Hello,

We survey and commission wireless mesh networks on large sites. To see how a mesh copes when one node moves, we need a small four-wheeled robot that carries a network radio, a computer and a camera round the site. We build our own field equipment and would need about 20 robots a year.

With 9.1 kg of extra test gear on top, centred, it has to climb a 1 in 12 loading ramp 10 m long and clear a 25 mm ridge between its wheels. Without that gear it should reach 8 m/s on the level. It has to run four hours on a charge, mostly at walking pace, and turn round in a 2 m corridor without reversing. At walking pace it must notice obstacles ahead, at both front corners and behind. It works on concrete, tarmac and gravel, in dry weather only.

To fit our vans it may be at most 500 mm long, 380 mm wide and 450 mm high with its antenna, and weigh at most 6 kg without the test gear.

Some things are fixed. Our computer is a fanless 15 W board, 120 mm square, with M3 holes on a 112 mm square and cards hanging up to 9 mm below it. The antenna is a 200 mm whip on a 1/4-36 threaded socket. Our field kit runs at 15 V, and our chargers are 19 V with a 5.5 mm plug.

We rewire these things constantly, so all the electronics must come off as one unit without tools. One switch must cut all power to the loads.

This is a middle-priced product: cost counts, but being able to replace a broken piece ourselves counts more. We are a general machine shop. Tooling has to pay for itself at 20 robots a year, and two technicians assemble them between field jobs.

Regards,
Field Equipment

**Design reasoning**

**What the ramp and the corridor ask**

1. **Loads.** I budget 4.5 kg for the robot, so it weighs 13.6 kg or 133 N laden. Rolling at an assumed 3% takes 4 N, and a 1 in 12 ramp adds 11 N. On tyres of 60 mm radius that is 0.24 N m at the differential on the level and 0.91 N m on the ramp.

2. **Steered front wheels, driven rear wheels.** Skid steering needs fewer joints, but it scrubs. At the 15.1 kg limit and a grip of 0.8, each side can push with 59 N. To turn on the spot, that push at 129 mm from the middle must beat the sideways scrub at 137 mm, which takes 0.73 of it: 43 N, or 2.6 N m at the wheels of each side. One small motor can't give that.

3. **Turning.** The servo's balls sit 5.5 mm aside and 15 mm ahead of its axis. At 45° they move the tie rods about 12 and 9 mm on 23 mm steering arms: 32° at the inner wheel, 23° at the outer. The robot turns in about 1.6 m. Twisting the laden tyres at rest should take about 0.53 N m, still to be tested; the servo is rated at 0.65 and stalls at 2.

**Fast when empty, strong when laden**

4. **One brushed 540 motor, 12.9 to 1.** The pairs are 19/90 and 22/30/60 teeth. 21,000 rpm gives 1,625 rpm at the wheels, or 10.2 m/s unloaded. A 20 to 1 reduction would climb better but top out at 6.6 m/s.

5. **Need against supply.** At 85% efficiency the drive gives 0.33 N m continuously and 1.5 N m at the driver's 20 A. The level needs 0.24. The ramp needs 0.91, which the controller allows for 30 s. Laden, the robot stalls at about 9°.

6. **A slipper clutch on the top shaft.** Six phenolic pegs at 12.5 mm radius rub on two metal plates under 132 N: 0.3 × 132 × 2 × 12.5 = 1 N m. The motor gives 0.64 there, so only shocks slip it.

7. **Steel gears in the case.** At 1 N m the 22-tooth gear passes 1,000 / 6.6 = 152 N. The idler's root then bears 152 / (0.6 × 8 × 0.359) = 88 MPa, too much for acetal. The spur stays acetal, since its larger radius cuts the force to 44 N.

8. **Telescopic nylon half shafts.** They follow the arms and need no tooling. Each passes up to 1.36 N m; counting only its 6.2 mm core, that is 29 MPa in shear. This is near what PA12 bears, so the half shafts are a weak point of the drive, to be tested. First their core must grow, or the slipper be set nearer the motor's 0.64 N m.

**Keeping four wheels on gravel under a changing load**

9. **Independent arms with oil dampers.** On unsprung axles a rear wheel would lift on rough ground, and an open differential would then lose its drive. The springs are 2.7 N/mm behind and 5.8 in front. A laden rear wheel bears 34 N and reaches its bump rubber at 51; a front one bears 31 and reaches it at 52.

10. **Clearance.** The skid plate stands 54 mm up. With the payload a rear damper carries 34 × 1.62 = 55 N, against 12 × 1.75 = 21 N empty. Its spring gives (55 − 21) / 2.7 = 13 mm, or about 22 at the wheel. That leaves 32.

**A deck that lifts off**

11. **Open aluminium deck on four posts.** A closed body would shut in the fanless computer's heat, and the robot works dry. Wire clips hold the deck, so no tool is needed. The rear holes are 6.4 mm on 6 mm pins and locate it; the front ones are 7 mm and take up scatter.

12. **3 mm of 5052.** This gives the M3 standoffs six turns of thread. Between posts 202 mm apart the payload bends the deck by at most 89 × 0.202 / 4 = 4.5 N m; if only 100 mm of width works, that is 30 MPa, against about 190 at yield.

13. **Deck top at 185 mm.** At full bump the tyres rise to about 158 mm, and the cable clips hang to about 173.

14. **Computer on 20 mm standoffs,** because its cards hang beneath it. The motor driver, controller and sensor boards stand on 6 mm.

15. **Wiring.** The battery lies low between the axles, with 20 A and 5 A fuses at its end. Motor, charging and battery leads loop over the left edge into three connectors clamped in a pine block, which insulates and takes plain wood screws. With these and the servo's plug out, the deck lifts off, and the open cable clips under it let go of the leads. A toggle feeds every load. Five ultrasonic rangers look ahead, to both front corners and astern.

**Making twenty a year**

- **Nylon chassis, arms, wheels, gearbox halves:** sintered PA12. Moulds for 26 different shapes would never pay. Bearing seats are milled afterwards, since printed holes won't hold a press fit.
- **Gears and axles:** 42CrMo4, turned; the gears are hobbed. The top gear and idler are hardened.
- **Differential case, spur, damper bodies:** acetal, turned from bar. It runs against steel without bushes.
- **Deck and ranger brackets:** laser-cut 5052; the brackets are bent.
- **Tyres:** pressed rubber, 80 a year. They take the one real mould.
- **Bought:** motor, servo, bearings, battery, computer, motor driver, converters, rangers, camera, fasteners.

**Putting it together**

1. Screw the rear tower and its camber links to the tub.
2. Build the differential, close the gearbox, add motor, inner half shafts and slipper; screw it to the tub.
3. Build the nose with servo, front tower and front deck mount; slide it on.
4. Fit the four corners with their dampers, then skid plate, rear deck mount and fuses.
5. Bolt on the wheels; strap in the battery.
6. Wire the deck on the bench, drop it on, clip it and plug it in.

The deck comes off even to change the battery; charging works in place.

**Check against the brief**

- **Size:** met. 404 × 326 × 387 mm of 500 × 380 × 450; with looped leads about 411 long and 340 wide.
- **Mass, 6 kg:** 4.5 kg budgeted; adding up the pieces comes nearer 5, and the carrier and the brake called for below must fit into the rest. To be weighed.
- **Payload, 9.1 kg:** springs and drive carry it when centred, but a place for it is missed. Boards fill the middle, and the clear strip on the right is only about 50 × 200 mm. Gear at x = 125 there would lift the deck's left side with 89 × 74 / 102 = 65 N, more than its own weight holds down, and leave the rest to the clips. Before release it needs an open carrier that bridges the boards and their arching leads, and comes off by hand for rewiring. Its feet, fastening and height have to be worked out: the leads arch some 125 mm above the deck, so the gear will stand beside the upper part of the antenna and may shade it. The computer's heat beneath the carrier, and tipping with the gear that high, are to be tested.
- **8 m/s:** met on paper. About 0.48 N m is left at that speed; rolling and air take about 0.24.
- **Ramp:** met, 0.91 of 1.5 N m, or 1.0 at the 6 kg limit. At 1 m/s the ramp takes 10 s, for which the controller allows even the 1.5.
- **25 mm ridge:** about 32 mm laden at rest, 7 more than asked. At the 6 kg limit each wheel bears 3.7 N more, which takes about 4 of them; the tyres' squash must stay within the other 3, to be measured. With the springs bottomed only about 17 mm are left, 8 too few, and the skid plate takes the blow; taller bump rubbers, with rear springs stiff enough to suit them, must be worked out before release.
- **Four hours:** 165 Wh allows 41 W on average. The electronics take over 15 W, laden rolling at 1.4 m/s 4 × 1.4 = 6 W. Motor and converter losses have yet to be added, so walking pace isn't shown to last; top speed won't. To be tested, with the draw of the brake added.
- **Turning in 2 m:** met, about 1.6 m.
- **Obstacles at walking pace:** directions covered; stopping to be tested. There is no mechanical brake, so the robot won't hold on a ramp with the power off. From 8 m/s laden, even 1.5 N m of braking needs about 15 m, far beyond the rangers' view. Before the robot is released for use, a spring-applied brake, freed by power, must hold the drive; its torque, draw, room and mass have to be worked out. By then the drive also needs a speed sensor, so that the controller can keep to walking pace unless an operator holds down a remote release for an unladen run on clear ground. The leads of both must unplug from the deck by hand. The model still lacks the payload carrier, the spur pair's cover, the brake, the speed sensor and the remote release, with their leads and plugs.
- **Computer, antenna, 15 V, charger:** met: holes on a 112 mm square, 20 mm standoffs over 9 mm cards, 1/4-36 socket, 15 V pack, 5.5 mm jack for 19 V.
- **Deck off without tools, one switch:** met.
- **Dry use:** met; the open deck bears no rain.
- **Concrete, tarmac, gravel:** laden, the continuous 0.33 N m covers 0.33 / (133 × 0.06) = 4% rolling drag. Gravel's must be measured and may ask for a stronger motor; the open spur pair still needs a cover against stones.
- **Replacing broken pieces:** screws and pins free most; the tyres are glued on and change with their wheels. Spares of the sintered pieces and the tyres have yet to be listed.
- **Cost, tooling payback and assembly time:** not costed; the pieces and the tyre mould must be priced, and a first build timed, before the twenty are ordered.

design.py (build123d, millimetres) builds the pieces and their assembly, and ends with product, the parts list, where each made piece names the folder of its shop programs. Its other words: bodies: what moves as one, the first standing still; joins: how the copies of a body hold; joints: a tree, each at 0 in the pose drawn; stops: copies that meet at the end of a range; loops: pins that close a linkage; couples: gears, screws, belts and cables; rolls: how it runs on the floor; springs: their two ends; cables: drawn only; order: each copy with the way it comes from, and how far; show: about six seconds of the product at work; along: threaded on before the wire is fixed; carries: the load of its use; yearly: how many are made in a year; spec: the ratings, loads, sizes and flows of such a product; drives: what moves each axis; tools: tool points with their payload. Part 1 of 5:

FILE: design.py
"""Four-wheeled network research robot: an open electronics deck on a 1/10 rear-drive truck.

+y is forward, +x the robot's right; the rear axle lies at y = 0.
"""

import math
from types import SimpleNamespace

from build123d import *


# Layout
WHEELBASE, TRACK = 273, 258
TYRE_D, TYRE_W = 120, 68
AXLE_Z = TYRE_D / 2
KICK_UP = 15  # the front suspension leans back by this, which is also the kingpins' caster
SIDES = (1, -1)  # right, left

# Fits and fasteners
GAP = 0.2  # between printed faces that move
LEAD_IN = 0.4
M3, M4 = (3, 0.5), (4, 0.7)  # diameter, pitch
PILOT, CLEAR = 2.3, 3.3  # holes for ST2.9 tapping screws
PIN_D, PIN_HOLE, PIN_PILOT = 3, 3.2, 3.1  # hinge screw pins: shank, running hole, hole for their thread
PIN_THREAD_D, PIN_THREAD_PITCH, PIN_THREAD_L = 3.5, 0.6, 7.4
SHOULDER_D, SHOULDER_L, SHOULDER_THREAD_L = 4, 5.4, 6
EYE_D, EYE_W, EYE_NECK_R = 8.4, 5, 4  # eyes of the camber links and dampers
BOLT_THREAD_L = 7  # the dampers hang on shoulder bolts that pass through the towers into captive nuts
DOWEL_D = 2  # the pins of the drive line; the coiled ones are driven flush into holes of this size
DRIVE_PIN_L, DRIVE_PIN_HOLE, DRIVE_SLOT = 10, 2.05, (9.6, 2.1)  # a drive pin slips into its shaft and is shut in by a slot: between centres, width
SHAFT_D, SLIP_D, RUNNING_BORE = 5, 4.97, 5.03  # bearing bore, the shafts that slide into it, and acetal that runs on them
BEARING = (SHAFT_D, 11, 4)  # MR115: bore, outside, width
DIFF_BEARING = (10, 15, 4)  # 6700
SEAT_GRIP, END_FLOAT = 0.03, 0.15  # a machined nylon seat is this much small; every bearing in one also lies between two stops
BEARING_RING = 0.9  # radial width of a ring's face
RING_ROOM = BEARING[1] - 1.6  # the bore of a shoulder that touches only the outer ring

# Suspension: points are (x, height) in each axle's own frame, planes are along its y
ARM_BOSS_D = 8
ARM_TROUGH = (34, 1.4, 14)  # the half shaft sinks into it at full droop: start, depth, diameter
LINK_T, TOWER_T = 6, 6
REAR = SimpleNamespace(
    name="rear", frame=Pos(0, 0, AXLE_Z),
    pivot=(30, 3), hub_pin=(115, -13.5), link_in=(30, 31), link_out=(112, 16), link_plane=8.2,
    damper_top=(49, 90), damper_plane=26, damper_on_arm=57, stroke=28.5, nose=60, bolt=16,
    inner_ears=(-21, 21), inner_lug=(-12, 12), outer_ears=(-15.2, 13), outer_lug=(-7.5, 7.5), outer_fork=32, pocket_front=36.2, arm_t=7.5,
    wire=1.7, coils=8.5, spring_preload=7.7)  # 2.7 N/mm; a wheel bears 12 N as drawn, 34 N with the payload, 51 N at the bump rubber
FRONT = SimpleNamespace(
    name="front", frame=Pos(0, WHEELBASE, AXLE_Z) * Rot(KICK_UP, 0, 0),
    pivot=(33, 1), hub_pin=(108, -14.5), link_in=(35, 29), link_out=(99.5, 16), link_plane=-7.8,
    damper_top=(30, 71), damper_plane=4.5, damper_on_arm=38, stroke=18.5, nose=49, bolt=30,
    inner_ears=(-8.5, 19.5), inner_lug=(-1.7, 11.7), outer_ears=(-12, 16), outer_lug=(-5.1, 5.1), outer_fork=18, pocket_front=14.7, arm_t=7,
    wire=1.9, coils=6.5, spring_preload=3.7)  # 5.8 N/mm; a wheel bears 9 N as drawn, 31 N with the payload, 52 N at the bump rubber
CORNERS = [(end, side) for end in (REAR, FRONT) for side in SIDES]
REAR_TOWER_Y = REAR.link_plane + SHOULDER_L / 2  # its rear face
FRONT_TOWER_Y = FRONT.link_plane - SHOULDER_L / 2  # its front face

# Dampers: depths below the top eye. They are filled with 450 cSt silicone oil
CAP_D, CAP_TOP, CAP_FLOOR, CAP_END = 17, 5, 7.8, 14
CAP_THREAD, NOSE_THREAD, AIR_ROOM = (14, 1), (10, 0.75), (8, 1.3)  # the air room over the diaphragm: diameter, height
BARREL_D, BARREL_BORE, BARREL_TOP = 12.6, 10, 8.5
COLLAR_D, COLLAR_END, SPRING_TOP = 17.6, 15.5, 18.5
BLADDER_END, BLADDER_T = 16.5, 0.5  # the diaphragm is a cup of 430 mm3 of air, of which the rod displaces 212 at most
GUIDE_L, GUIDE_BORE, GLAND_D, GLAND_L, NOSE_L, SEAL_CAP_FLOOR = 3, 3.1, 5.6, 3.4, 5, 1.5
ROD_D, ROD_STUB, ROD_THREAD_L = 3, 0.8, 8
PISTON_D, PISTON_T, ORIFICE_D, ORIFICE_R = 9.9, 2.5, 1, 3.7
CLIP_GROOVE_D, CLIP_T, CLIP_GROOVE_W = 2.3, 0.6, 0.65
O_RING = (3, 1.5)
ROD_END, FOOT_TOP, SPRING_SEAT, RETAINER_TOP = 8.5, 15.5, 18.5, 20.5  # heights above the lower eye
BUMPER, BUMPER_SEAT = (2.9, 8, 3), 19  # the bump rubber in the retainer: bore, outside, height; it gives 1.5 beyond the stroke
SPRING_D = 17

# Gear train: (y, z) of each axis
PRESSURE_ANGLE, BACKLASH = 20, 0.06
FINE_MODULE, CASE_MODULE = 0.5, 0.6
PINION_TEETH, SPUR_TEETH = 19, 90
TOP_TEETH, IDLER_TEETH, RING_TEETH = 22, 30, 60
TOOTH_HRC = 50  # the top gear and the idler are hardened; the ring gear stays as sold, about 30
SUN_TEETH, PLANET_TEETH = 20, 16
IDLER_BEARING_DEG, TOP_BEARING_DEG, MOTOR_BEARING_DEG = 106, 180, 213  # direction of each axis from the one before
REDUCTION = SPUR_TEETH / PINION_TEETH * RING_TEETH / TOP_TEETH


def polar(radius, degrees, centre=(0, 0)):
    return (centre[0] + radius * math.cos(math.radians(degrees)), centre[1] + radius * math.sin(math.radians(degrees)))


DIFF = (0, 80)
IDLER = polar(CASE_MODULE * (RING_TEETH + IDLER_TEETH) / 2, IDLER_BEARING_DEG, DIFF)
TOP = polar(CASE_MODULE * (IDLER_TEETH + TOP_TEETH) / 2, TOP_BEARING_DEG, IDLER)
MOTOR = polar(FINE_MODULE * (SPUR_TEETH + PINION_TEETH) / 2, MOTOR_BEARING_DEG, TOP)
GEAR_X, SPUR_X = (-0.5, 7.5), (21, 26)  # faces of the gears in the case, and of the open pair
TOP_BEARINGS_X, TOP_SHAFT_X, TOP_THREAD_X, TOP_SHOULDER_D = (-5, 8), (-5, 45.5), 37.5, 6.5
# Slipper: six friction pegs in the spur gear rub on two metal plates that turn with the shaft; the acetal rubs on neither
SLIPPER_X, SLIPPER_D, SLIPPER_HUB_D, SLIPPER_PIN_X = (15, 20.5), 32, 14, 16.2
SLIPPER_SLOT_X = (SLIPPER_X[0], SLIPPER_PIN_X + DOWEL_D / 2)  # the spring presses the slot's floor on the pin
PEGS, PEG_R, PEG_HOLE, PEG_D = 6, 12.5, 5, 5.04
PRESSURE_X, TOP_FLATS, TOP_FLATS_X = (26.5, 29), 4.2, 26.2
PRESSURE_HOLE = (5.05, 4.25, 0.8)  # it slides on the shaft's two flats: length, width, corner radius
SLIPPER_SPRING_X, SLIPPER_SPRING_D, SLIPPER_WIRE, SLIPPER_COILS, SLIPPER_PRELOAD = (PRESSURE_X[1], 38.7), 9, 1.6, 2.5, 2
# 132 N on two faces slip at 1 N m (friction 0.3), above the 0.64 N m that the motor gives here; the nut sets it
PINION_X, PINION_HUB_D, PINION_END_X, SET_SCREW_X, PINION_BORE = (20.5, 26.2), 8, 31, 28.6, 3.195
IDLER_BORE, IDLER_RIB = BEARING[1] - 0.01, 0.6  # ground to a light press; the rib stands between its two bearings
IDLER_BEARINGS_X = (sum(GEAR_X) / 2 - IDLER_RIB / 2 - BEARING[2], sum(GEAR_X) / 2 + IDLER_RIB / 2)
MOTOR_D, MOTOR_FACE_X, MOTOR_CAN_L, MOTOR_BELL_L = 35.8, 17, 40, 8  # size 540
MOTOR_SHAFT_D, MOTOR_FLAT, MOTOR_PILOT_D, MOTOR_HOLE_PITCH = 3.175, 1.3, 13, 25
MESH_PLAY, MESH_SHIFT = 0.5, 0.2  # the motor swings on one screw, this far either side of a place this much further out, to set the backlash

# Differential, along its axis from the robot's middle
DIFF_D, DIFF_ROOM, DIFF_FACE, DIFF_HUB_END, DIFF_BEARING_X = 33, 7.6, 11, 16.2, 11.5
DIFF_SHOULDER_D, DIFF_SPIGOT_D, DIFF_SPIGOT_L, DIFF_SCREW_R = 11.6, 29.5, 1, 11.5
DIFF_SCREW_L, DIFF_SCREW_HOLE, DIFF_SINK_D = 16, 3.2, 6.8
# The steel ring gear slips onto the acetal case and drives it by two round lugs, into which the cover's screws go
RING_BORE, RING_PLAY = 31, 0.05
RING_LUG_D, RING_LUG_R, RING_LUG_FILLET = 10, 13.5, 3
SUN_X, SUN_END, SUN_STUB = (2.5, 7.5), 24, 0.1
DIFF_HUB_GRIP, SUN_BORE = 0.06, 5.1  # pressing its bearing on closes a hub's bore to 5.04, which leaves the sun's shaft 0.07
PLANET_FACE, PLANET_NECK_D, JOURNAL_D, JOURNAL_END = 9.5, 5, 3, 10.5
SUN_ROOM_D, PLANET_ROOM_D = 12, 9.8
PLANET_R = FINE_MODULE * (SUN_TEETH + PLANET_TEETH) / 2
PLANET_SPREAD = math.degrees(math.asin(FINE_MODULE * PLANET_TEETH / 2 / PLANET_R))
PLANET_ANGLES = [pair + way * PLANET_SPREAD for pair in (0, 180) for way in (-1, 1)]
DIFF_SCREWS = [(0, way * DIFF_SCREW_R) for way in SIDES]

# Gearbox
SPLIT_X, CASE_X, MOTOR_HOUSING_X, GUARD_X = 4, (-8, 12), (-11.5, 20), (12, 20)
DIFF_HOUSING_X, DIFF_BOSS_X, GUARD_D = 14, 17, 56
GEARBOX_FLOOR, GEARBOX_FRONT, GEARBOX_SHOULDER = 58, 22, 100
CASE_WALL, TIP_ROOM, CASE_BOSS_D = 2.3, 0.7, 7
IDLER_PIN_X = (-5.5, 12.5)
CASE_SCREWS_TOP = [(-20, 116.5), (2, 115.5)]
CASE_SCREWS_MOTOR = [(-36, 111), (-67.5, 95), (-65.5, 81)]
CASE_SCREWS_LOW = [(17.5, 62.5), (-18.5, 62.5)]
CASE_DOWELS, CASE_DOWEL = [(-28, 72), (17.5, 95)], (3, 6)  # places; diameter, length
GEARBOX_SCREWS = [(-7, 95), (10, 95)]  # (x, z), from the tub
SKID_SCREWS = [(side * x, y) for side in SIDES for x, y in ((20, -6), (20, 6), (14, 32))]
SKID_Y, SKID_W, SKID_T, SKID_WEB = (-34, 42), 52, 4, 2

# Half shafts: lengths from the centre of a universal joint
INNER_JOINT_X, OUTER_JOINT_X = 31, 99.5
FORK_D, FORK_GAP, FORK_THROAT, EAR_D = 14, 8.2, 6.8, 6.6
YOKE_HUB_D, YOKE_L, YOKE_PIN, YOKE_SHAFT_END = 12, 14, 9.7, 7
CROSS_SIZE, TRUNNION_D, TRUNNION_L, TRUNNION_SLOT = 7.8, 3.5, FORK_D, (1.5, 0.8)  # slot: width, depth
SLEEVE_D, SLEEVE_L, SPLINE_X = 11, 44, (21, 47)
SPLINE_D, SPLINE_ROOT_D, SPLINE_KEY_W, SPLINE_KEYS = 7.8, 6.2, 1.8, 6

# Hubs and wheels, in x from the robot's middle
# Each wheel nut clamps a metal stack against its axle's collar: inner ring, spacer, inner ring, shim and, behind, the hex
CARRIER_X, CARRIER_D = (114, 127), 15
SPACER = (5.1, 8.6, CARRIER_X[1] - CARRIER_X[0] - 2 * BEARING[2])
SHIM, WHEEL_WASHER = (5.1, 8, 0.5), (4.3, 12, 1)
STUB_COLLAR_D, STUB_COLLAR_X = 7, (CARRIER_X[0] - 1, CARRIER_X[0])
HEX_AF, HEX_X, HEX_PIN_X = 12, (127.5, 132.5), 128.7  # the usual 12 mm drive hex
HEX_SLOT_X = (HEX_X[0], HEX_PIN_X + DOWEL_D / 2 + GAP)  # the hex bears on the shim, clear of its pin
REAR_WEB_X, STUB_THREAD_X, STUB_END_X = 136, 132, 143.5
KINGPIN_X, KNUCKLE_D, KNUCKLE_H, JAW_T = 107, 11, 12, (4, 7.6)  # lower and upper jaw
STEERING_ARM, STEERING_ARM_Z, STEERING_BOSS_TOP = 23, (1, 6), 8.2
SPINDLE_D, SPINDLE_X, FRONT_HUB_X, SPINDLE_SEAT_X, SPINDLE_END_X = 7, (102, 117), (117, 130), 130.2, 138
RIM_D, RIM_WALL, RIM_W, LIP_D, LIP_T = 70, 1.6, 64, 73, 1.5
WHEEL_HUB_D, DISH_T, DISH_RIM_Z, SPOKES, SPOKE_W = 18, 3.5, 25, 6, 6
TYRE_WALL, LUG_H, CROWN_DROP, SHOULDER_R, LUG_ROWS = 2.5, 2, 3.5, 9, 20
CHEVRON = [(3.5, 0), (-7.2, 8.6), (-11.2, 5), (-5.2, 0)]  # half of the middle lug at its root: (round the tyre, across it)
LUG_W, LUG_ROOT, LUG_DRAFT = 5.2, 1.4, 20
LUGS = [(-10, 13, 12.5, 38, 4), (-20, 21.5, 12.5, 45, 7), (-8.5, 20, 8, 45, 7), (-26, 28.6, 8.5, 65, 22)]  # degrees behind it, across, length, slant, lean
FOAM_D, FOAM_W = 110, 50

# Steering
SERVO_Y, SERVO_SEAT = 242, 88  # the output's axis, and the face that the ears lie on
SERVO_L, SERVO_W, SERVO_AXIS, SERVO_UP, SERVO_DOWN = 40.4, 20, 10.1, 10, 26.7
SERVO_EARS, SERVO_EAR_T, SERVO_HOLE_PITCH = 54.5, 2.5, (49.5, 10)
SERVO_COLLAR_H, SERVO_SPLINE_D, SERVO_SPLINE_H, SERVO_SWING = 1.6, 5.9, 3.8, 45
SAVER_D, SAVER_ARM_Z, HORN = 15, (17.5, 21), (5.5, 15)  # depths below the servo's ears; the balls' place
BALL_D, BALL_NECK_D, BALL_L = 7, 4.4, 9
SOCKET_D, SOCKET_T, SOCKET_SHANK_D, SOCKET_L, TIE_ROD_END = 9.6, 3.4, 5.6, 17, 9
TIE_ROD_D, TIE_THREAD_L = 3, 10.5

# Tub and what stands on it; sintered in small lots, without a moulding's draft and thin ribs
TUB_FLOOR, TUB_RIM, TUB_WALL, TUB_TAIL_TOP = (75, 78.5), 108, 2.5, 112
TUB_PLAN = [(28, GEARBOX_FRONT), (28, 30), (37, 60), (41, 90), (41, 262), (29, 290)]  # (half width, y)
TIE_ROD_NOTCH = [(42, 242), (26, 246), (26, 256), (42, 261)]  # the tie rod rises into it at full bump
TUB_TAIL_T, TUB_WALL_END, NOSE_SLOT_X = 4, (200, 242), 21
BULKHEAD_Y, BULKHEAD_X, BULKHEAD_FRAME_X, BULKHEAD_CHIN_Y = (221, 298), 28, 24, 267
CHIN_TOP, COLUMN_X, COLUMN_D = 73, 16.5, 7
CHANNEL_RIB_Y = (271, 273)  # one rib crosses each channel; ahead of it the channel is open to the nose
NOSE_SCREWS = [(side * 19, 228) for side in SIDES]
CHEEK_SCREWS, CHEEK_TOP = [(side * 24.5, 286) for side in SIDES], 84
REAR_TOWER = [(14.3, 101), (14.3, 82), (26, 82), (35, 87), (35, 95), (29, 101), (37, 122), (55, 144), (55, 153), (51, 156)]
REAR_TOWER_SCREWS = [(side * x, z) for side in SIDES for x, z in ((13, 106.5), (21, 87))]
REAR_MOUNT_SCREWS = [(side * 16, 149) for side in SIDES]
FRONT_TOWER = [(11, 64.5), (11, 33.5), (28.5, 33.5), (30, 24.5), (41, 24.5), (41, 34), (36, 50), (46, 61), (46, 70), (37, 78)]
FRONT_TOWER_SCREWS = [(side * 17.5, w) for side in SIDES for w in (46, 58)]
FRONT_MOUNT_SCREWS = [(side * 17.5, 72.5) for side in SIDES]
REAR_POST, FRONT_POST = (48, 12), (54, 214)
POST_D, POST_FLANGE_D, POST_PIN_D, POST_PIN_L, BODY_CLIP_WIRE = 10, 15, 6, 8, 1.2
LONG_CLIP_REACH, LONG_CLIP_EYE_R = 41, 6  # the clip of the post under the computer reaches out to the right of the board
STAY_X, STAY_SCREW_Y, STAY_FOOT = (39, 47), (84, 194), (4.5, 3)  # stays from both deck mounts to the tub; foot: reach, thickness
FRONT_BAR_Z = (128, 138)
POST_HOLES_D = (6.4, 7)  # the rear pair locates the deck; the front pair takes up the chassis' scatter
BATTERY_SIZE, BATTERY_Y, BATTERY_Z, PAD_T = (66, 148, 46), 132, 80.5, 3  # the soft pad is squeezed by a third
STRAP_Y, STRAP_W, STRAP_T, STRAP_SCREW_X = (96, 168), 12, 2.5, 43

# Deck
DECK_W, DECK_Y, DECK_T, DECK_TOP, DECK_CORNER = 305, (-70, 286), 3, 185, 1
DECK_UNDER = DECK_TOP - DECK_T
DECK_CHAMFER = 0.3  # on both edges of the rim, which hands and leads meet
BOARD_T, BOARD_HOLE, LOW_STANDOFF, HIGH_STANDOFF = 1.6, 3.2, 6, 20
BOARD_TOP = DECK_TOP + LOW_STANDOFF + BOARD_T
# Boards and units: corner (x, y), size, and the holes' distance from the edges
DRIVER = SimpleNamespace(at=(-140.5, -67), size=(113, 52), inset=4)
COMPUTER = SimpleNamespace(at=(-41.5, -2), size=(120, 120), inset=4)
CONTROLLER = SimpleNamespace(at=(-47, 143), size=(81, 62), inset=4)
SENSOR_BOARD = SimpleNamespace(at=(58, 135), size=(63, 75), inset=4)
BRICK = SimpleNamespace(at=(-132.5, -8), size=(58, 61), inset=5)
CHARGER = SimpleNamespace(at=(-70, 60), size=(56, 70), inset=4)  # under the deck
DRIVER_CAN_D, DRIVER_CAN_AT, DRIVER_CAN_Y = 20, (29, 11.6), (8, 47)
DRIVER_POWER_X, DRIVER_SIGNAL_X, DRIVER_WAYS_Y, DRIVER_WAYS_Z = (7, 15), (97, 104.5), (16, 21, 26, 31), 6
DRIVER_LEVERS = [(87 + 2.54 * k, 6.5 + 2.5 * (k % 2)) for k in range(4)]
COMPUTER_POWER, COMPUTER_USB, COMPUTER_SERIAL, CLOCK_CELL = (5, 95), (113, 19), (114.5, 106), (96, 12.6)
MEMORY_CARD, RADIO_CARD, FLASH_CARD = ((83, 105), (36, 104), (4, 6.5)), ((44, 104), (-18, 28), (-6, -5)), ((98, 134), (48, 91), (-7, -3.7))
BRICK_H, BRICK_PIN_H, BRICK_PINS_X, BRICK_PINS_Y = 13, 6, (17, 25, 39, 47), (22, 54)
ATX_AT, ATX_SIZE, ATX_FOOT, ATX_PLUG_H = (-86, 84), (45, 24), (12, 60, 5), 22
ATX_SCREWS = [(ATX_AT[0], ATX_AT[1] + y) for y in (-3.5, ATX_SIZE[0] + 3.5)]
BLOCK_X, BLOCK_Y, BLOCK_H, CAP_T, CAP_CROWN, CAP_STEP, CAP_BEVEL = (-152, -134), (15, 144), 25, 6, 5, 15, 2
BLOCK_MID_X = sum(BLOCK_X) / 2
CONNECTOR_Y, CONNECTOR_SIZE, CONNECTOR_SHIFT, CONNECTOR_POLE = (40, 74, 108), (40, 14, 9), 3, 3.2
BLOCK_SCREWS_Y, CAP_SCREWS_Y, WOOD_PILOT = (57, 91), (24, 135), 2
BLOCK_PILOT_L, WOOD_SINK_D = 19, 6.2
TOGGLE_AT, TOGGLE_THREAD, TOGGLE_PIVOT, TOGGLE_TILT, TOGGLE_TERMINALS_Y = (-126, 165), (12, 1), 7.8, 13, (-9.5, 0)
ANTENNA_AT, SMA_THREAD = (85.5, -14), (6.35, 0.706)  # 1/4-36
CABLE_HOLES = {"Power": ((-102, 146), 10), "Servo": ((0, 131), 14), "Coax": ((68, -21), 5)}
GROMMET_BORES = {5: 3, 10: 7, 14: 10}  # by the hole's diameter; the servo's plug passes its grommet
CABLE_CLIPS = [(-125, 32, 0), (-70, -4, 0), (-120, 110, 0), (76, 185, 90), (72, 60, 90), (-120, 74, 0)]  # x, y, direction; under the deck
CABLE_CLIP_BORE, CABLE_CLIP_DROP, EAR_T = 6.4, 5, 2
FUSES_AT, FUSE_SIZE, FUSE_EARS = [(-23, FRONT_POST[1]), (23, FRONT_POST[1])], (26, 14, 14), 36  # main and charging fuse, on the bar at the battery's end
FUSE_POLES, FUSE_POLE_Z = 14, 7
USB_AT, USB_SIZE, USB_EARS = (-62, -30), (40, 30, 16), 50  # under the deck
ANTENNA = [(0, 0), (5.5, 0), (6.2, 1.5), (6.2, 12), (5.9, 12), (5.9, 12.6), (6.6, 12.6), (6.6, 24), (6.1, 24), (6.1, 24.8),
           (6.6, 24.8), (6, 131), (3.8, 154), (3.6, 196.4)]  # (radius, height)
CAMERA_AT, CAMERA_D, CAMERA_X = (272, 215), 28, (-42, 21, 27, 39)
LENS_X, LENS_D, LENS_FRONT = -21, 25, 17.5
RANGER_SIZE, RANGER_Z, RANGER_GAP, CAN_D, CAN_L, CAN_PITCH = (43, 20), 14.5, 4, 16, 12, 23.5
RANGER_PLUG_TOP = 38
RANGER_POLES = (-2, -1, 0, 2)  # 5 V, SDA, SCL and ground, in steps from the middle of the SRF08's five ways; its fourth stays empty
RANGER_HOLES = [(way * 19, RANGER_Z - way * 7.3) for way in SIDES]
RANGERS = [(126, 254, -45), (67.5, 262, -8), (-67.5, 262, 8), (-126, 254, 45), (0, -51, 180)]  # x, y, heading
BRACKET_W, BRACKET_Z, BRACKET_T, BRACKET_R, BRACKET_CORNER = 48, (4.2, 27), 2, 2, 3
BRACKET_FOOT_W, BRACKET_SCREW_Y, BRACKET_SPARE_D, BRACKET_WINDOW = 22, -13, 2.5, (9, 15)  # window: diameter, height
# Plugs on the two boards: middle (x, y) on the board, ways, and the direction of the row in degrees
PITCH, PLUG_H, POWER_PLUG_H, POWER_PITCH = 2.54, 16, 24, 5.08
HEADER_W, PORT_PITCH = 5.8, 7  # Molex KK 254 headers, and the step from port to port
SERIAL_PITCH, SERIAL_PLUG_H = 2, 8  # JST PH: the serial lead fits no servo port, and no servo lead fits its header
SERVO_PORTS = [(37 + PORT_PITCH * k, 14, 3, 90) for k in range(4)]
CONTROLLER_PLUGS = {"steering": SERVO_PORTS[0], "driver": (52, 5, 4, 0), "bus": (76, 22, 4, 90)}
SONAR_PORTS, INFRARED_PORTS = [[(x, 68 - PORT_PITCH * k, ways, 0) for k in range(8)] for x, ways in ((31, 4), (48, 3))]
SENSOR_PLUGS = {**{f"sonar {k}": port for k, port in enumerate(SONAR_PORTS[:len(RANGERS)], 1)}, "bus": (51, 11.5, 4, 0)}
CONTROLLER_POWER, CONTROLLER_SERIAL, SENSOR_POWER, REGULATOR_AT = (20, 6), (64, 5), (24, 7), (20, 24)


# ---------------------------------------------------------------- Features that many pieces share

CUT, KEEP = Mode.SUBTRACT, Mode.INTERSECT
X, Y, Z = Vector(1, 0, 0), Vector(0, 1, 0), Vector(0, 0, 1)


def both(half):
    return (-half, half)


def about(middle, size):
    return (middle - size / 2, middle + size / 2)


def mirrored(half):
    """A closed outline from its right half."""
    return [*half, *[(-u, v) for u, v in reversed(half) if u]]


def block(xs, ys, zs, mode=Mode.ADD):
    """A box between its faces."""
    with Locations((sum(xs) / 2, sum(ys) / 2, sum(zs) / 2)):
        Box(abs(xs[1] - xs[0]), abs(ys[1] - ys[0]), abs(zs[1] - zs[0]), mode=mode)


def barrel(axis, span, d, *places, mode=Mode.ADD):
    """Bosses or bores along "x", "y" or "z"; a place gives the other two coordinates in the order x, y, z."""
    mid = sum(span) / 2
    points = [{"x": (mid, u, v), "y": (u, mid, v), "z": (u, v, mid)}[axis] for u, v in places or [(0, 0)]]
    with Locations(*points):
        Cylinder(d / 2, abs(span[1] - span[0]), rotation={"x": (0, 90, 0), "y": (90, 0, 0), "z": (0, 0, 0)}[axis], mode=mode)


def bore(axis, span, d, *places):
    barrel(axis, span, d, *places, mode=CUT)


def seat(axis, span, d, *places):
    """A bore with a lead-in at the first end of its span."""
    bore(axis, span, d, *places)
    way = {"x": X, "y": Y, "z": Z}[axis] * math.copysign(1, span[1] - span[0])
    mouths = [{"x": (span[0], u, v), "y": (u, span[0], v), "z": (u, v, span[0])}[axis] for u, v in places or [(0, 0)]]
    with Locations(*[Plane(mouth, z_dir=way) for mouth in mouths]):
        Cone(d / 2 + LEAD_IN, d / 2, LEAD_IN, align=(Align.CENTER, Align.CENTER, Align.MIN), mode=CUT)


def outline(points, radius=0, discs=()):
    """A sketch: a polygon with rounded corners, joined with discs (centre, diameter)."""
    area = sum(a[0] * b[1] - b[0] * a[1] for a, b in zip(points, [*points[1:], points[0]]))
    with BuildSketch() as sketch:
        Polygon(*(points if area > 0 else points[::-1]), align=None)
        if radius:
            fillet(sketch.vertices(), radius)
        for centre, d in discs:
            with Locations(centre):
                Circle(d / 2)
    return sketch.sketch


def rectangle(us, vs, radius=0):
    return outline([(us[0], vs[0]), (us[1], vs[0]), (us[1], vs[1]), (us[0], vs[1])], radius)


def prism(axis, span, sketch, mode=Mode.ADD, frame=Location()):
    """Extrudes a sketch along an axis; it is drawn in the other two coordinates, in the order x, y, z."""
    low, high = sorted(span)
    plane = {"x": Plane.YZ.offset(low), "y": Plane.XZ.offset(-high), "z": Plane.XY.offset(low)}[axis]
    extrude(frame * plane.location * sketch, amount=high - low, mode=mode)


def turned(profile, mode=Mode.ADD):
    """Revolves a profile of (radius, z) about z."""
    revolve(Plane.XZ * outline(profile), Axis.Z, mode=mode)


def stepped(*steps, chamfer=0.3):
    """The outside of a turned piece as (radius, z), from steps (diameter, from, to); both ends are chamfered."""
    points = [(d / 2, z) for d, *span in steps for z in span]
    (r0, z0), (r1, z1) = points[0], points[-1]
    return [(r0 - chamfer, z0), (r0, z0 + chamfer), *points[1:-1], (r1, z1 - chamfer), (r1 - chamfer, z1)]


def solid(outside, hole=0):
    """Closes such a profile on the axis, or on a through hole."""
    return [(hole / 2, outside[0][1]), *outside, (hole / 2, outside[-1][1])]


def hexagon(across_flats, rotation=0):
    with BuildSketch() as sketch:
        RegularPolygon(across_flats / 2, 6, major_radius=False, rotation=rotation)
    return sketch.sketch


def drive_slot(span):
    """The closed slot in a hub's face that takes a drive pin lying along x."""
    with BuildSketch() as slot:
        SlotCenterToCenter(*DRIVE_SLOT)
    prism("z", span, slot.sketch, CUT)


def hub_seats(faces):
    """Both bearing seats of a wheel hub: (face, shoulder). The spacer sets the outboard bearing, clear of its shoulder."""
    return [(faces[0], faces[0] + BEARING[2]), (faces[1], faces[1] - BEARING[2] - END_FLOAT)]


def tip_d(module, teeth):
    return module * (teeth + 2)


def cut_teeth(module, teeth, span):
    """Cuts the involute gaps into a gear blank; one tooth is centred on +x."""
    pitch, angle = module * teeth / 2, math.radians(PRESSURE_ANGLE)
    base, root, outer = pitch * math.cos(angle), pitch - 1.25 * module, pitch + 1.2 * module
    start = max(base, root)

    def half_tooth(r):
        roll = math.acos(min(base / r, 1))
        return math.degrees((math.pi * module / 2 - BACKLASH) / (2 * pitch) + math.tan(angle) - angle - math.tan(roll) + roll)

    step = 360 / teeth
    near = [polar(r, half_tooth(r)) for r in (root, start, pitch, outer)]
    far = [polar(r, step - half_tooth(r)) for r in (root, start, pitch, outer)]
    with BuildSketch() as gaps:
        with BuildLine():
            ThreePointArc(*near[1:])
            Line(near[-1], far[-1])
            ThreePointArc(*far[:0:-1])
            Polyline(far[1], *([far[0], near[0]] if start > root else []), near[1])
        make_face()
    extrude([Pos(0, 0, span[0]) * Rot(0, 0, k * step) * gaps.face() for k in range(teeth)], amount=span[1] - span[0], dir=Z, mode=CUT)


def holes_of(unit):
    """A board's four corner holes, from its own corner."""
    return [(x, y) for x in (unit.inset, unit.size[0] - unit.inset) for y in (unit.inset, unit.size[1] - unit.inset)]


def on_deck(unit, points=None):
    return [(unit.at[0] + x, unit.at[1] + y) for x, y in points or holes_of(unit)]


# ---------------------------------------------------------------- Standard parts

PAN_HEADS = {2: (4, 1.6), 2.9: (5.5, 2.4), 3: (5.6, 2.4)}  # diameter, height
JAM_NUT = (5.5, 1.5)  # across flats, height
LOCK_NUTS = {3: (5.5, 2.4, 4), 4: (7, 3.2, 5)}  # across flats, height of the hexagon, height in all


def pan_head(d, h):
    turned([(0, 0), (d / 2, 0), (d / 2, 0.45 * h), (0.43 * d, 0.75 * h), (0.3 * d, h), (0, h)])
    cross_recess(d, h)


def cross_recess(d, top):
    slot = outline([(-0.27 * d, top), (-0.08 * d, top - 0.28 * d), (0.08 * d, top - 0.28 * d), (0.27 * d, top)])
    for axis in "xy":
        prism(axis, both(0.06 * d), slot, CUT)


def make_pan_screw(d, length):
    with BuildPart() as screw:
        pan_head(*PAN_HEADS[d])
        turned([(0, 0), (d / 2, 0), (d / 2, 0.12 * d - length), (0.38 * d, -length), (0, -length)])
    return screw.part


def make_tapping_screw(length, d=2.9):
    with BuildPart() as screw:
        pan_head(*PAN_HEADS[d])
        turned([(0, 0), (d / 2, 0), (d / 2, 0.8 * d - length), (0.1 * d, -length), (0, -length)])
    return screw.part


def make_wood_screw(length, d=3):
    with BuildPart() as screw:
        turned([(0, 0), (d, 0), (d / 2, -d / 2), (d / 2, 1.2 * d - length), (0.1, -length), (0, -length)])
        cross_recess(2 * d, 0)
    return screw.part


def make_countersunk_screw(length, d=3):
    with BuildPart() as screw:
        turned([(0, 0), (1.12 * d, 0), (d / 2, -0.62 * d), (d / 2, 0.3 - length), (0.4 * d, -length), (0, -length)])
        prism("z", (-1.3, 0), hexagon(2), CUT)
    return screw.part


def make_set_screw(d=3, length=3):
    with BuildPart() as screw:
        turned([(0, 0), (d / 2, 0), (d / 2, 0.35 - length), (0.38 * d, -length), (0, -length)])
        prism("z", (-1.2, 0), hexagon(1.5), CUT)
    return screw.part


def make_screw_pin(length):
    """A hinge pin that is threaded only under its head."""
    with BuildPart() as pin:
        pan_head(*PAN_HEADS[3])
        turned([(0, 0), (PIN_THREAD_D / 2, 0), (PIN_THREAD_D / 2, -PIN_THREAD_L), (PIN_D / 2, -PIN_THREAD_L),
                (PIN_D / 2, 0.5 - length), (PIN_D / 2 - 0.5, -length), (0, -length)])
    return pin.part


def make_shoulder_screw():
    with BuildPart() as screw:
        pan_head(6.5, 2.2)
        end = -SHOULDER_L - SHOULDER_THREAD_L
        turned([(0, 0), (SHOULDER_D / 2, 0), (SHOULDER_D / 2, -SHOULDER_L), (1.45, -SHOULDER_L), (1.45, end + 0.6), (0.9, end), (0, end)])
    return screw.part


def make_shoulder_bolt(length):
    with BuildPart() as bolt:
        end = -length - BOLT_THREAD_L
        turned(solid(stepped((M3[0], end, -length), (SHOULDER_D, -length, 0), (7, 0, 3))))
        prism("z", (1.2, 3), hexagon(2), CUT)
    return bolt.part


def make_lock_nut(d):
    flats, height, top = LOCK_NUTS[d]
    bevel, collar = 0.06 * flats, 0.47 * flats
    with BuildPart() as nut:
        turned([(d / 2, 0), (flats / 2, 0), (0.58 * flats, bevel), (0.58 * flats, height - bevel), (flats / 2, height), (collar, height), (collar, top - 0.6), (0.4 * flats, top), (d / 2, top)])
        prism("z", (0, top), hexagon(flats), KEEP)
    return nut.part


def make_ring(hole, d, thickness):
    """A washer, shim or sleeve."""
    with BuildPart() as ring:
        turned([(hole / 2, 0), (d / 2, 0), (d / 2, thickness), (hole / 2, thickness)])
    return ring.part


def make_dowel(d, length):
    with BuildPart() as dowel:
        turned(solid(stepped((d, 0, length), chamfer=d / 10)))
    return dowel.part


def make_spring_pin(length):
    """Coiled, as it sits in its hole."""
    with BuildPart() as pin:
        turned(solid(stepped((DOWEL_D, 0, length), chamfer=0.15), DOWEL_D - 0.8))
    return pin.part


def make_e_clip():
    with BuildPart() as clip:
        turned([(CLIP_GROOVE_D / 2, 0), (3, 0), (3, CLIP_T), (CLIP_GROOVE_D / 2, CLIP_T)])
        prism("z", (0, CLIP_T), outline([(0, -0.97), (1, -0.97), (3, -1.2), (3, 1.2), (1, 0.97), (0, 0.97)]), CUT)
    return clip.part


def make_o_ring():
    with BuildPart() as ring:
        Torus(sum(O_RING) / 2, O_RING[1] / 2)
    return ring.part


def make_inner_ring(hole, d, width):
    return make_ring(hole, hole + 2 * BEARING_RING, width)


def make_outer_ring(hole, d, width):
    """With its two shields, which lie below the faces."""
    inside, face = hole / 2 + BEARING_RING + 0.05, d / 2 - BEARING_RING
    with BuildPart() as ring:
        turned([(inside, 0.3), (face, 0.3), (face, 0), *stepped((d, 0, width), chamfer=0.15), (face, width), (face, width - 0.3), (inside, width - 0.3)])
    return ring.part


def make_standoff(length):
    with BuildPart() as standoff:
        prism("z", (0, length), hexagon(5.5, 30))
        barrel("z", (-DECK_T, 0), 3)
        bore("z", (length - 4.2, length), 3)
    return standoff.part


def make_body_clip(reach=10, eye_r=4.5):
    """Its straight leg lies along y through the post; the other leg bows round the post."""
    bow = (POST_PIN_D + BODY_CLIP_WIRE) / 2
    with BuildPart() as clip:
        with BuildLine() as wire:
            leg = Line((0, -7), (0, reach))
            eye = JernArc(leg @ 1, leg % 1, eye_r, -240)
            if reach > 3 * POST_PIN_D:  # a long clip's legs run side by side
                neck = JernArc(eye @ 1, eye % 1, 3 * eye_r - 4, 60)
                eye = Line(neck @ 1, ((neck @ 1).X, 7))
            grip = CenterArc((0, 0), bow, 45, -90)
            Spline(eye @ 1, grip @ 0, tangents=[eye % 1, grip % 0])
            JernArc(grip @ 1, grip % 1, 3, 70)
        with BuildSketch(Plane(leg @ 0, z_dir=leg % 0)):
            Circle(BODY_CLIP_WIRE / 2)
        sweep(path=wire.wire())
    return clip.part


# ---------------------------------------------------------------- Frame

def make_tub():
    floor, front = TUB_FLOOR[1], GEARBOX_FRONT
    tower_face = REAR_TOWER_Y + TOWER_T
    with BuildPart() as tub:
        prism("z", (TUB_FLOOR[0], TUB_RIM), outline(mirrored(TUB_PLAN)))
        inside = [(TUB_PLAN[0][0] - TUB_WALL, front + TUB_TAIL_T), *[(x - TUB_WALL, y) for x, y in TUB_PLAN[1:-1]]]
        prism("z", (floor, TUB_RIM), outline(mirrored(inside)), CUT)
        # the side walls run out toward the nose
        prism("x", both(50), outline([(TUB_WALL_END[0], TUB_RIM), (TUB_WALL_END[1], floor), (300, floor), (300, TUB_RIM)]), CUT)
        # nose: two prongs that slide into the bulkhead, and a slot for the servo saver
        slot = [(SAVER_D / 2 + 3, SERVO_Y - 11), (SAVER_D / 2 + 3, BULKHEAD_CHIN_Y - 12), (NOSE_SLOT_X, BULKHEAD_CHIN_Y - 1), (NOSE_SLOT_X, 300)]
        prism("z", TUB_FLOOR, outline(mirrored(slot), 2), CUT)
        bore("z", TUB_FLOOR, CLEAR, *NOSE_SCREWS, *CHEEK_SCREWS)
        for side in SIDES:
            prism("z", TUB_FLOOR, outline([(side * x, y) for x, y in TIE_ROD_NOTCH], 1), CUT)
        # tail: a wall with a pocket for the gearbox, and a foot for the skid
        block(both(TUB_PLAN[0][0]), (tower_face, front + TUB_TAIL_T), (REAR_TOWER[1][1], TUB_TAIL_TOP))
        block(both(REAR_TOWER[0][0]), (tower_face, front), (GEARBOX_FLOOR, REAR_TOWER[0][1]), CUT)
        prism("x", both(22), outline([(front, GEARBOX_FLOOR), (SKID_Y[1] - 3, GEARBOX_FLOOR), (58, TUB_FLOOR[0]), (front, TUB_FLOOR[0])]))
        block(both(9), (front + TUB_TAIL_T, 40), (GEARBOX_FLOOR + 3, floor), CUT)
        barrel("y", (front, front + 7), CASE_BOSS_D, *REAR_TOWER_SCREWS)
        bore("y", (tower_face, front + 7), PILOT, *REAR_TOWER_SCREWS)
        bore("y", (front, front + TUB_TAIL_T), CLEAR, *GEARBOX_SCREWS)
        bore("z", (GEARBOX_FLOOR, GEARBOX_FLOOR + 10), PILOT, *[at for at in SKID_SCREWS if at[1] > front])
        # battery bay: end stops, vents, and the posts of the straps and stays
        for way in SIDES:
            block(both(34), about(BATTERY_Y + way * (BATTERY_SIZE[1] / 2 + 1.75), TUB_WALL), (floor, floor + 10))
        for y in (BATTERY_Y - 19, BATTERY_Y, BATTERY_Y + 19):
            prism("x", both(50), rectangle(about(y, 14), (floor + 8, TUB_RIM - 8), 3), CUT)
        posts = [(side * STRAP_SCREW_X, y) for side in SIDES for y in STRAP_Y] + stay_screws(*STAY_SCREW_Y)
        barrel("z", (TUB_FLOOR[0], TUB_RIM), 8, *posts)
        bore("z", (TUB_RIM - 11, TUB_RIM), PILOT, *posts)
    return tub.part


def stay_screws(*ys):
    return [(side * sum(STAY_X) / 2, y) for y in ys for side in SIDES]


def make_bulkhead():
    back, nose = BULKHEAD_Y
    window = about(SERVO_Y - SERVO_AXIS + SERVO_L / 2, SERVO_L + 0.6)
    rib_top = FRONT_TOWER_SCREWS[1][1] + 4
    crest = (FRONT.frame * Pos(0, FRONT_TOWER_Y, rib_top)).position
    rib = outline([(nose - 2, SERVO_SEAT), (nose - 2, 95), (278, 98), (262, 105), (crest.Y + 8, crest.Z + 2), (crest.Y, crest.Z), (crest.Y, SERVO_SEAT)])
    inner = SERVO_W / 2 + 0.6
    with BuildPart() as bulkhead:
        # upper part: two channels beside the servo, which rise to carry the tower
        prism("x", both(BULKHEAD_FRAME_X), rib)
        block(both(inner), (back, nose - 4.5), (SERVO_SEAT, 125), CUT)
        for side in SIDES:
            channel = (side * (inner + 2.6), side * (BULKHEAD_FRAME_X - 2.5))
            block(channel, (262, CHANNEL_RIB_Y[0]), (SERVO_SEAT, 125), CUT)
            block(channel, (CHANNEL_RIB_Y[1], 279), (SERVO_SEAT, 125), CUT)
            prism("z", (SERVO_SEAT, 125), rectangle((channel[0], channel[1] - side * 2.5), (CHANNEL_RIB_Y[1], nose - 4.5), 2.5), CUT)
        with Locations(FRONT.frame):
            block(both(30), (FRONT_TOWER_Y - 30, FRONT_TOWER_Y), (0, 80), CUT)
        block(both(BULKHEAD_FRAME_X), (back, nose - 2), (TUB_FLOOR[1], SERVO_SEAT))
        for side in SIDES:
            block((side * (NOSE_SLOT_X + 0.5), side * 30), (281.5, nose), (CHEEK_TOP, 125), CUT)
        fillet([edge for edge in bulkhead.edges().filter_by(Axis.Z).group_by(Axis.Y)[-1] if edge.center().Z > CHEEK_TOP], 4.5)
        # chin, with slots for the tub's prongs, and a recess between two round columns in front
        prism("z", (50, CHEEK_TOP), rectangle(both(BULKHEAD_X), (BULKHEAD_CHIN_Y, nose), 2))
        for side in SIDES:
            block((side * (NOSE_SLOT_X - GAP), side * 30), (BULKHEAD_CHIN_Y, TUB_PLAN[-1][1] + GAP), (TUB_FLOOR[0] - 0.1, TUB_FLOOR[1]), CUT)
        block(both(30), (nose - 5, nose), (CHIN_TOP, SERVO_SEAT - 1.5), CUT)
        barrel("z", (CHIN_TOP, SERVO_SEAT), COLUMN_D, *[(side * COLUMN_X, nose - 2.2 - COLUMN_D / 2) for side in SIDES])
        block(both(16), (BULKHEAD_CHIN_Y, nose - 8), (67, TUB_FLOOR[1]), CUT)  # cored from behind
        with Locations(FRONT.frame):
            block(both(30), both(40), (-20, FRONT.pivot[1] - ARM_BOSS_D / 2), CUT)
            hinge_lugs(FRONT, BULKHEAD_X - 1)
            bore("y", (FRONT_TOWER_Y, FRONT_TOWER_Y + 8), PILOT, *FRONT_TOWER_SCREWS)
        block(both(SERVO_W / 2 + 0.3), window, (TUB_FLOOR[1], SERVO_SEAT), CUT)
        bore("z", (TUB_FLOOR[1], SERVO_SEAT), PILOT, *NOSE_SCREWS, *servo_screws())
        bore("z", (TUB_FLOOR[1], CHEEK_TOP), CLEAR, *CHEEK_SCREWS)
        bore("z", (CHEEK_TOP - 17, TUB_FLOOR[0]), PILOT, *CHEEK_SCREWS)
    return bulkhead.part


def servo_screws():
    middle = SERVO_Y - SERVO_AXIS + SERVO_L / 2
    return [(x, y) for y in about(middle, SERVO_HOLE_PITCH[0]) for x in about(0, SERVO_HOLE_PITCH[1])]


def hinge_lugs(end, root, sides=SIDES):
    """The lugs that the lower arms hinge on, in the axle's frame."""
    x, w = end.pivot
    for side in sides:
        block((side * root, side * x), end.inner_lug, about(w, ARM_BOSS_D))
        barrel("y", end.inner_lug, ARM_BOSS_D, (side * x, w))
        bore("y", end.inner_lug, PIN_HOLE, (side * x, w))


def damper_bosses(end, face, lift=0):
    """A tower's two stand-offs for the dampers, on its face at that y."""
    x, w = end.damper_top
    tip = end.damper_plane - SHOULDER_L / 2
    for side in SIDES:
        with Locations(Plane((side * x, face, w + lift), z_dir=Y)):
            Cone(5, EYE_D / 2, tip - face, align=(Align.CENTER, Align.CENTER, Align.MIN))
        seat("y", (tip, face - TOWER_T), SHOULDER_D + GAP, (side * x, w + lift))


def nut_seat(end):
    """The y at which a damper's bolt ends its shoulder."""
    return end.damper_plane + SHOULDER_L / 2 - end.bolt


def nut_pockets(end, back):
    """They keep the nuts of the dampers' bolts from turning."""
    x, w = end.damper_top
    for side in SIDES:
        prism("y", (back, nut_seat(end)), Pos(side * x, w) * hexagon(LOCK_NUTS[3][0] + GAP), CUT, end.frame)

def make_rear_tower():
    faces = (REAR_TOWER_Y, REAR_TOWER_Y + TOWER_T)
    with BuildPart() as tower:
        prism("y", faces, outline(mirrored(REAR_TOWER), 1.5))
        for side in SIDES:
            prism("y", faces, outline([(side * 4, 124), (side * 29, 124), (side * 42, 142), (side * 4, 142)], 3), CUT)
        damper_bosses(REAR, faces[1], AXLE_Z)
        nut_pockets(REAR, faces[0])
        barrel("y", (faces[1], faces[1] + 2), CASE_BOSS_D, *REAR_MOUNT_SCREWS)
        bore("y", (faces[0], faces[1] + 2), PILOT, *REAR_MOUNT_SCREWS, *[(side * REAR.link_in[0], AXLE_Z + REAR.link_in[1]) for side in SIDES])
        bore("y", faces, CLEAR, *REAR_TOWER_SCREWS)
    return tower.part


def make_front_tower():
    faces = (FRONT_TOWER_Y - TOWER_T, FRONT_TOWER_Y)
    with BuildPart() as tower:
        prism("y", faces, outline(mirrored(FRONT_TOWER), 1.5))
        damper_bosses(FRONT, faces[1])
        bore("y", faces, 4.5, *[(side * 40, 63.5) for side in SIDES])
        bore("y", faces, PILOT, *[(side * FRONT.link_in[0], FRONT.link_in[1]) for side in SIDES])
        bore("y", faces, CLEAR, *FRONT_TOWER_SCREWS, *FRONT_MOUNT_SCREWS)
    return tower.part


def body_posts(post, foot, turns=(0, 0)):
    """Two posts: the deck lies on their flanges, and a clip passes through each pin, along y unless the post is turned."""
    top = DECK_UNDER + POST_PIN_L
    with BuildPart(mode=Mode.PRIVATE) as one:
        turned([(0, foot), (POST_D / 2, foot), (POST_D / 2, DECK_UNDER - 5), (POST_FLANGE_D / 2, DECK_UNDER - 2), (POST_FLANGE_D / 2, DECK_UNDER),
                (POST_PIN_D / 2, DECK_UNDER), (POST_PIN_D / 2, top - 1.2), (POST_PIN_D / 2 - 1.2, top), (0, top)])
        seat("y", both(POST_PIN_D / 2), BODY_CLIP_WIRE + 0.6, (0, DECK_TOP + BODY_CLIP_WIRE / 2 + 0.1))
    with Locations(*[Pos(side * post[0], post[1]) * Rot(0, 0, turn) for side, turn in zip(SIDES, turns)]):
        add(one.part)


def stays(screw_y, way, *edge):
    """Two stays that stand on the tub; each has a foot that points that way along y, and the edge given from its heel round to its instep."""
    reach, top = STAY_FOOT[0], TUB_RIM + STAY_FOOT[1]
    foot = [(screw_y - way * 3.5, top + 5), (screw_y - way * 3.5, top), (screw_y + way * reach, top), (screw_y + way * reach, TUB_RIM), (screw_y - way * 8, TUB_RIM)]
    for side in SIDES:
        prism("x", (side * STAY_X[0], side * STAY_X[1]), outline([*foot, *edge]))
    bore("z", (TUB_RIM, top), CLEAR, *stay_screws(screw_y))


def make_rear_mount():
    seat_z, reach = REAR_TOWER[-1][1], REAR_POST[0] + POST_D / 2 + 1
    with BuildPart() as mount:
        prism("z", (seat_z, seat_z + 6), rectangle(both(reach), (REAR_TOWER_Y - TOWER_T, REAR_TOWER_Y + TOWER_T + 1), 4))
        prism("y", (REAR_TOWER_Y - TOWER_T, REAR_TOWER_Y), outline(mirrored([(22, seat_z - 12), (reach - 8, seat_z)])))
        stays(STAY_SCREW_Y[0], 1, (36, seat_z), (REAR_POST[1], seat_z), (REAR_POST[1], DECK_UNDER - 7), (30, DECK_UNDER - 7))
        body_posts(REAR_POST, seat_z + 6, (90, 0))
        bore("y", (REAR_TOWER_Y - TOWER_T, REAR_TOWER_Y), CLEAR, *REAR_MOUNT_SCREWS)
    return mount.part


def make_front_mount():
    face, (low, high), y, rail_x = FRONT_TOWER_Y - TOWER_T, FRONT_BAR_Z, FRONT_POST[1], (STAY_X[0], 46)
    bolts = [(side * FRONT.damper_top[0], FRONT.damper_top[1]) for side in SIDES]
    with BuildPart() as mount:
        prism("z", FRONT_BAR_Z, rectangle(both(FRONT_POST[0] + 10), about(y, POST_D + 2), 4))
        for side in SIDES:
            prism("x", (side * rail_x[0], side * rail_x[1]), outline([(y, low), (228, low - 2), (236, 117), (245, 117), (245, 129), (y + 6, high), (y, high)]))
        stays(STAY_SCREW_Y[1], -1, (y + 4, low + 1), (y - 5, high - 4))
        with Locations(FRONT.frame):
            block(both(rail_x[1]), (face - 8, face), (67.5, FRONT_TOWER[-1][1]))
            barrel("y", (face - 8, face), 10, *bolts)
            block(both(50), (face, face + 20), (40, 90), CUT)
            bore("y", (face - 8, face), PILOT, *FRONT_MOUNT_SCREWS)
            bore("y", (face - 8, face), SHOULDER_D + GAP, *bolts)
        nut_pockets(FRONT, face - 8)
        body_posts(FRONT_POST, high)
        bore("z", FRONT_BAR_Z, PILOT, *fuse_screws())
    return mount.part


def fuse_screws():
    return [screw for at in FUSES_AT for screw in ears_of(at, FUSE_EARS)]


def make_skid():
    half, top = SKID_W / 2, GEARBOX_FLOOR
    with BuildPart() as skid:
        prism("z", (top - SKID_T, top), outline(mirrored([(half, SKID_Y[0]), (half, 22), (half - 5, SKID_Y[1])]), 3))
        chamfer(skid.edges().group_by(Axis.Z)[0], 1.2)
        bore("z", (top - SKID_T, top), CLEAR, *SKID_SCREWS)
        bore("z", (top - SKID_T, top - SKID_WEB), 6.2, *SKID_SCREWS)
    return skid.part


def make_battery_strap():
    side, top, tip = BATTERY_SIZE[0] / 2 + 0.5, BATTERY_Z + BATTERY_SIZE[2], STRAP_SCREW_X + 4.5
    under = [(-tip, TUB_RIM), (-side, TUB_RIM), (-side, top), (side, top), (side, TUB_RIM), (tip, TUB_RIM)]
    over = [(x + math.copysign(STRAP_T, x) * (abs(x) < tip), z + STRAP_T) for x, z in reversed(under)]
    with BuildPart() as strap:
        prism("y", about(0, STRAP_W), outline(under + over, 0.8))
        bore("z", (TUB_RIM, TUB_RIM + STRAP_T), CLEAR, *[(way * STRAP_SCREW_X, 0) for way in SIDES])
    return strap.part


def make_battery_pad():
    with BuildPart() as pad:
        with BuildSketch():
            RectangleRounded(BATTERY_SIZE[0] - 4, BATTERY_SIZE[1] - 4, 4)
        extrude(amount=PAD_T)
    return pad.part


def make_battery():
    with BuildPart() as pack:
        Box(*BATTERY_SIZE, align=(Align.CENTER, Align.CENTER, Align.MIN))
        fillet(pack.edges(), 3)
    return pack.part


# ---------------------------------------------------------------- Suspension

def span_of(a, b):
    return math.dist(a, b)


def damper_foot(end):
    share = end.damper_on_arm / span_of(end.pivot, end.hub_pin)
    return tuple(a + share * (b - a) for a, b in zip(end.pivot, end.hub_pin))


def damper_length(end):
    return span_of(end.damper_top, damper_foot(end))


def piston_depth(end):
    """From the top eye down to the piston's top face, at ride height."""
    return damper_length(end) - ROD_END - rod_length(end) + ROD_STUB + CLIP_GROOVE_W


def chamber_floor(end):
    return end.nose - GUIDE_L - GLAND_L


def shut_length(end):
    """From eye to eye, when the bump rubber meets the seal cap."""
    return end.nose + SEAL_CAP_FLOOR + BUMPER_SEAT + BUMPER[2]


def rod_length(end):
    """Fully out, the piston's lower clip lies on the chamber's floor."""
    return round(shut_length(end) + end.stroke - chamber_floor(end) + PISTON_T + 2 * CLIP_GROOVE_W + ROD_STUB - ROD_END, 2)


def spring_length(end):
    return round(damper_length(end) - SPRING_TOP - SPRING_SEAT, 2)


def arm_range(end):
    """Degrees of droop and bump, at which the damper meets its stops."""
    arm, tower = end.damper_on_arm, span_of(end.pivot, end.damper_top)
    angle = lambda length: math.degrees(math.acos((arm ** 2 + tower ** 2 - length ** 2) / (2 * arm * tower)))
    return [round(angle(damper_length(end)) - angle(shut_length(end) + out), 2) for out in (end.stroke, 0)]


def lower_arm(end, plan, windows):
    """An arm along x from its inner pin; it is the same above and below, so that it serves both sides."""
    length, at, plane = span_of(end.pivot, end.hub_pin), end.damper_on_arm, end.damper_plane
    through = both(ARM_BOSS_D)
    with BuildPart() as arm:
        prism("z", about(0, end.arm_t), outline(plan))
        barrel("y", end.inner_ears, ARM_BOSS_D)
        barrel("y", end.outer_ears, ARM_BOSS_D, (length, 0))
        for window in windows:
            prism("z", through, outline(window, 1.5), CUT)
        block((-ARM_BOSS_D, ARM_BOSS_D / 2 + 1.5), (end.inner_lug[0] - GAP, end.inner_lug[1] + GAP), through, CUT)
        prism("z", through, rectangle((length - end.outer_fork, length + ARM_BOSS_D), (end.outer_lug[0] - GAP, end.outer_lug[1] + GAP), 2), CUT)
        prism("z", through, rectangle((at - 10, at + 5.5), about(plane, EYE_W + 2 * GAP), 0.8), CUT)
        if end is REAR:
            start, depth, d = ARM_TROUGH
            bore("x", (start, length - end.outer_fork + 1), d, *[(0, way * ((end.arm_t + d) / 2 - depth)) for way in SIDES])
        for x, ears in ((0, end.inner_ears), (length, end.outer_ears)):
            seat("y", ears[::-1] if end is FRONT else ears, PIN_PILOT, (x, 0))
        seat("y", (end.pocket_front, end.pocket_front - 22.5), PIN_PILOT, (at, 0))
    return arm.part


def make_rear_arm():
    length, at, cheek = span_of(REAR.pivot, REAR.hub_pin), REAR.damper_on_arm, REAR.pocket_front
    (back, front), (out_back, out_front) = REAR.inner_ears, REAR.outer_ears
    plan = [(0, back), (10, back), (length - 12, out_back), (length, out_back), (length, out_front), (length - 8, out_front),
            (at + 8.5, front), (at + 8, cheek - 6), (at + 5, cheek), (at - 12, cheek), (at - 30, front), (0, front)]  # the rim passes the cheek at full bump
    return lower_arm(REAR, plan, [[(18, -7), (18, 7), (28, 0)], [(24, -13), (46, -10), (34, -5)], [(25, 13), (34, 6), (43, 13)], [(40, 0), (50, -5), (50, 7)]])


def make_front_arm():
    length, at, cheek = span_of(FRONT.pivot, FRONT.hub_pin), FRONT.damper_on_arm, FRONT.pocket_front
    (back, front), (out_back, out_front) = FRONT.inner_ears, FRONT.outer_ears
    plan = [(0, back), (length - 24, back), (length - 16, out_back), (length, out_back), (length, out_front), (at + 12, out_front),
            (at + 9, cheek), (at - 9, cheek), (8, front), (0, front)]
    return lower_arm(FRONT, plan, [[(9.5, -3.5), (24, -3.5), (24, 10), (9.5, 12.5)], [(47, -3.5), (55, -3.5), (55, 9), (47, 9)]])


def make_camber_link(end):
    eyes = [(0, 0), (span_of(end.link_in, end.link_out), 0)]
    with BuildPart() as link:
        prism("x", (0, eyes[1][0]), rectangle(about(0, EYE_W - 0.6), about(0, LINK_T), 1))
        barrel("y", about(0, EYE_W), EYE_D, *eyes)
        bore("y", about(0, EYE_W), SHOULDER_D + GAP, *eyes)
    return link.part


def make_hub_carrier():
    """About the rear axle, in x from the robot's middle."""
    post = about(0, 2 * REAR.link_plane - SHOULDER_L)
    (pin_x, pin_z), (link_x, link_z) = REAR.hub_pin, REAR.link_out
    with BuildPart() as carrier:
        barrel("x", CARRIER_X, CARRIER_D)
        prism("y", REAR.outer_lug, outline([(CARRIER_X[0], -4), (CARRIER_X[0], pin_z), (pin_x + 4, pin_z), (CARRIER_X[1] - 3, -4)], discs=[(REAR.hub_pin, ARM_BOSS_D)]))
        prism("y", post, outline([(CARRIER_X[0], 4), (CARRIER_X[1] - 3, 4), (link_x + 4, link_z), (CARRIER_X[0] - 3, link_z), (CARRIER_X[0], CARRIER_D / 2)], discs=[(REAR.link_out, EYE_D)]))
        bore("x", CARRIER_X, RING_ROOM)
        for span in hub_seats(CARRIER_X):
            seat("x", span, BEARING[1] - SEAT_GRIP)
        bore("y", REAR.outer_lug, PIN_HOLE, REAR.hub_pin)
        bore("y", post, PILOT, REAR.link_out)
    return carrier.part
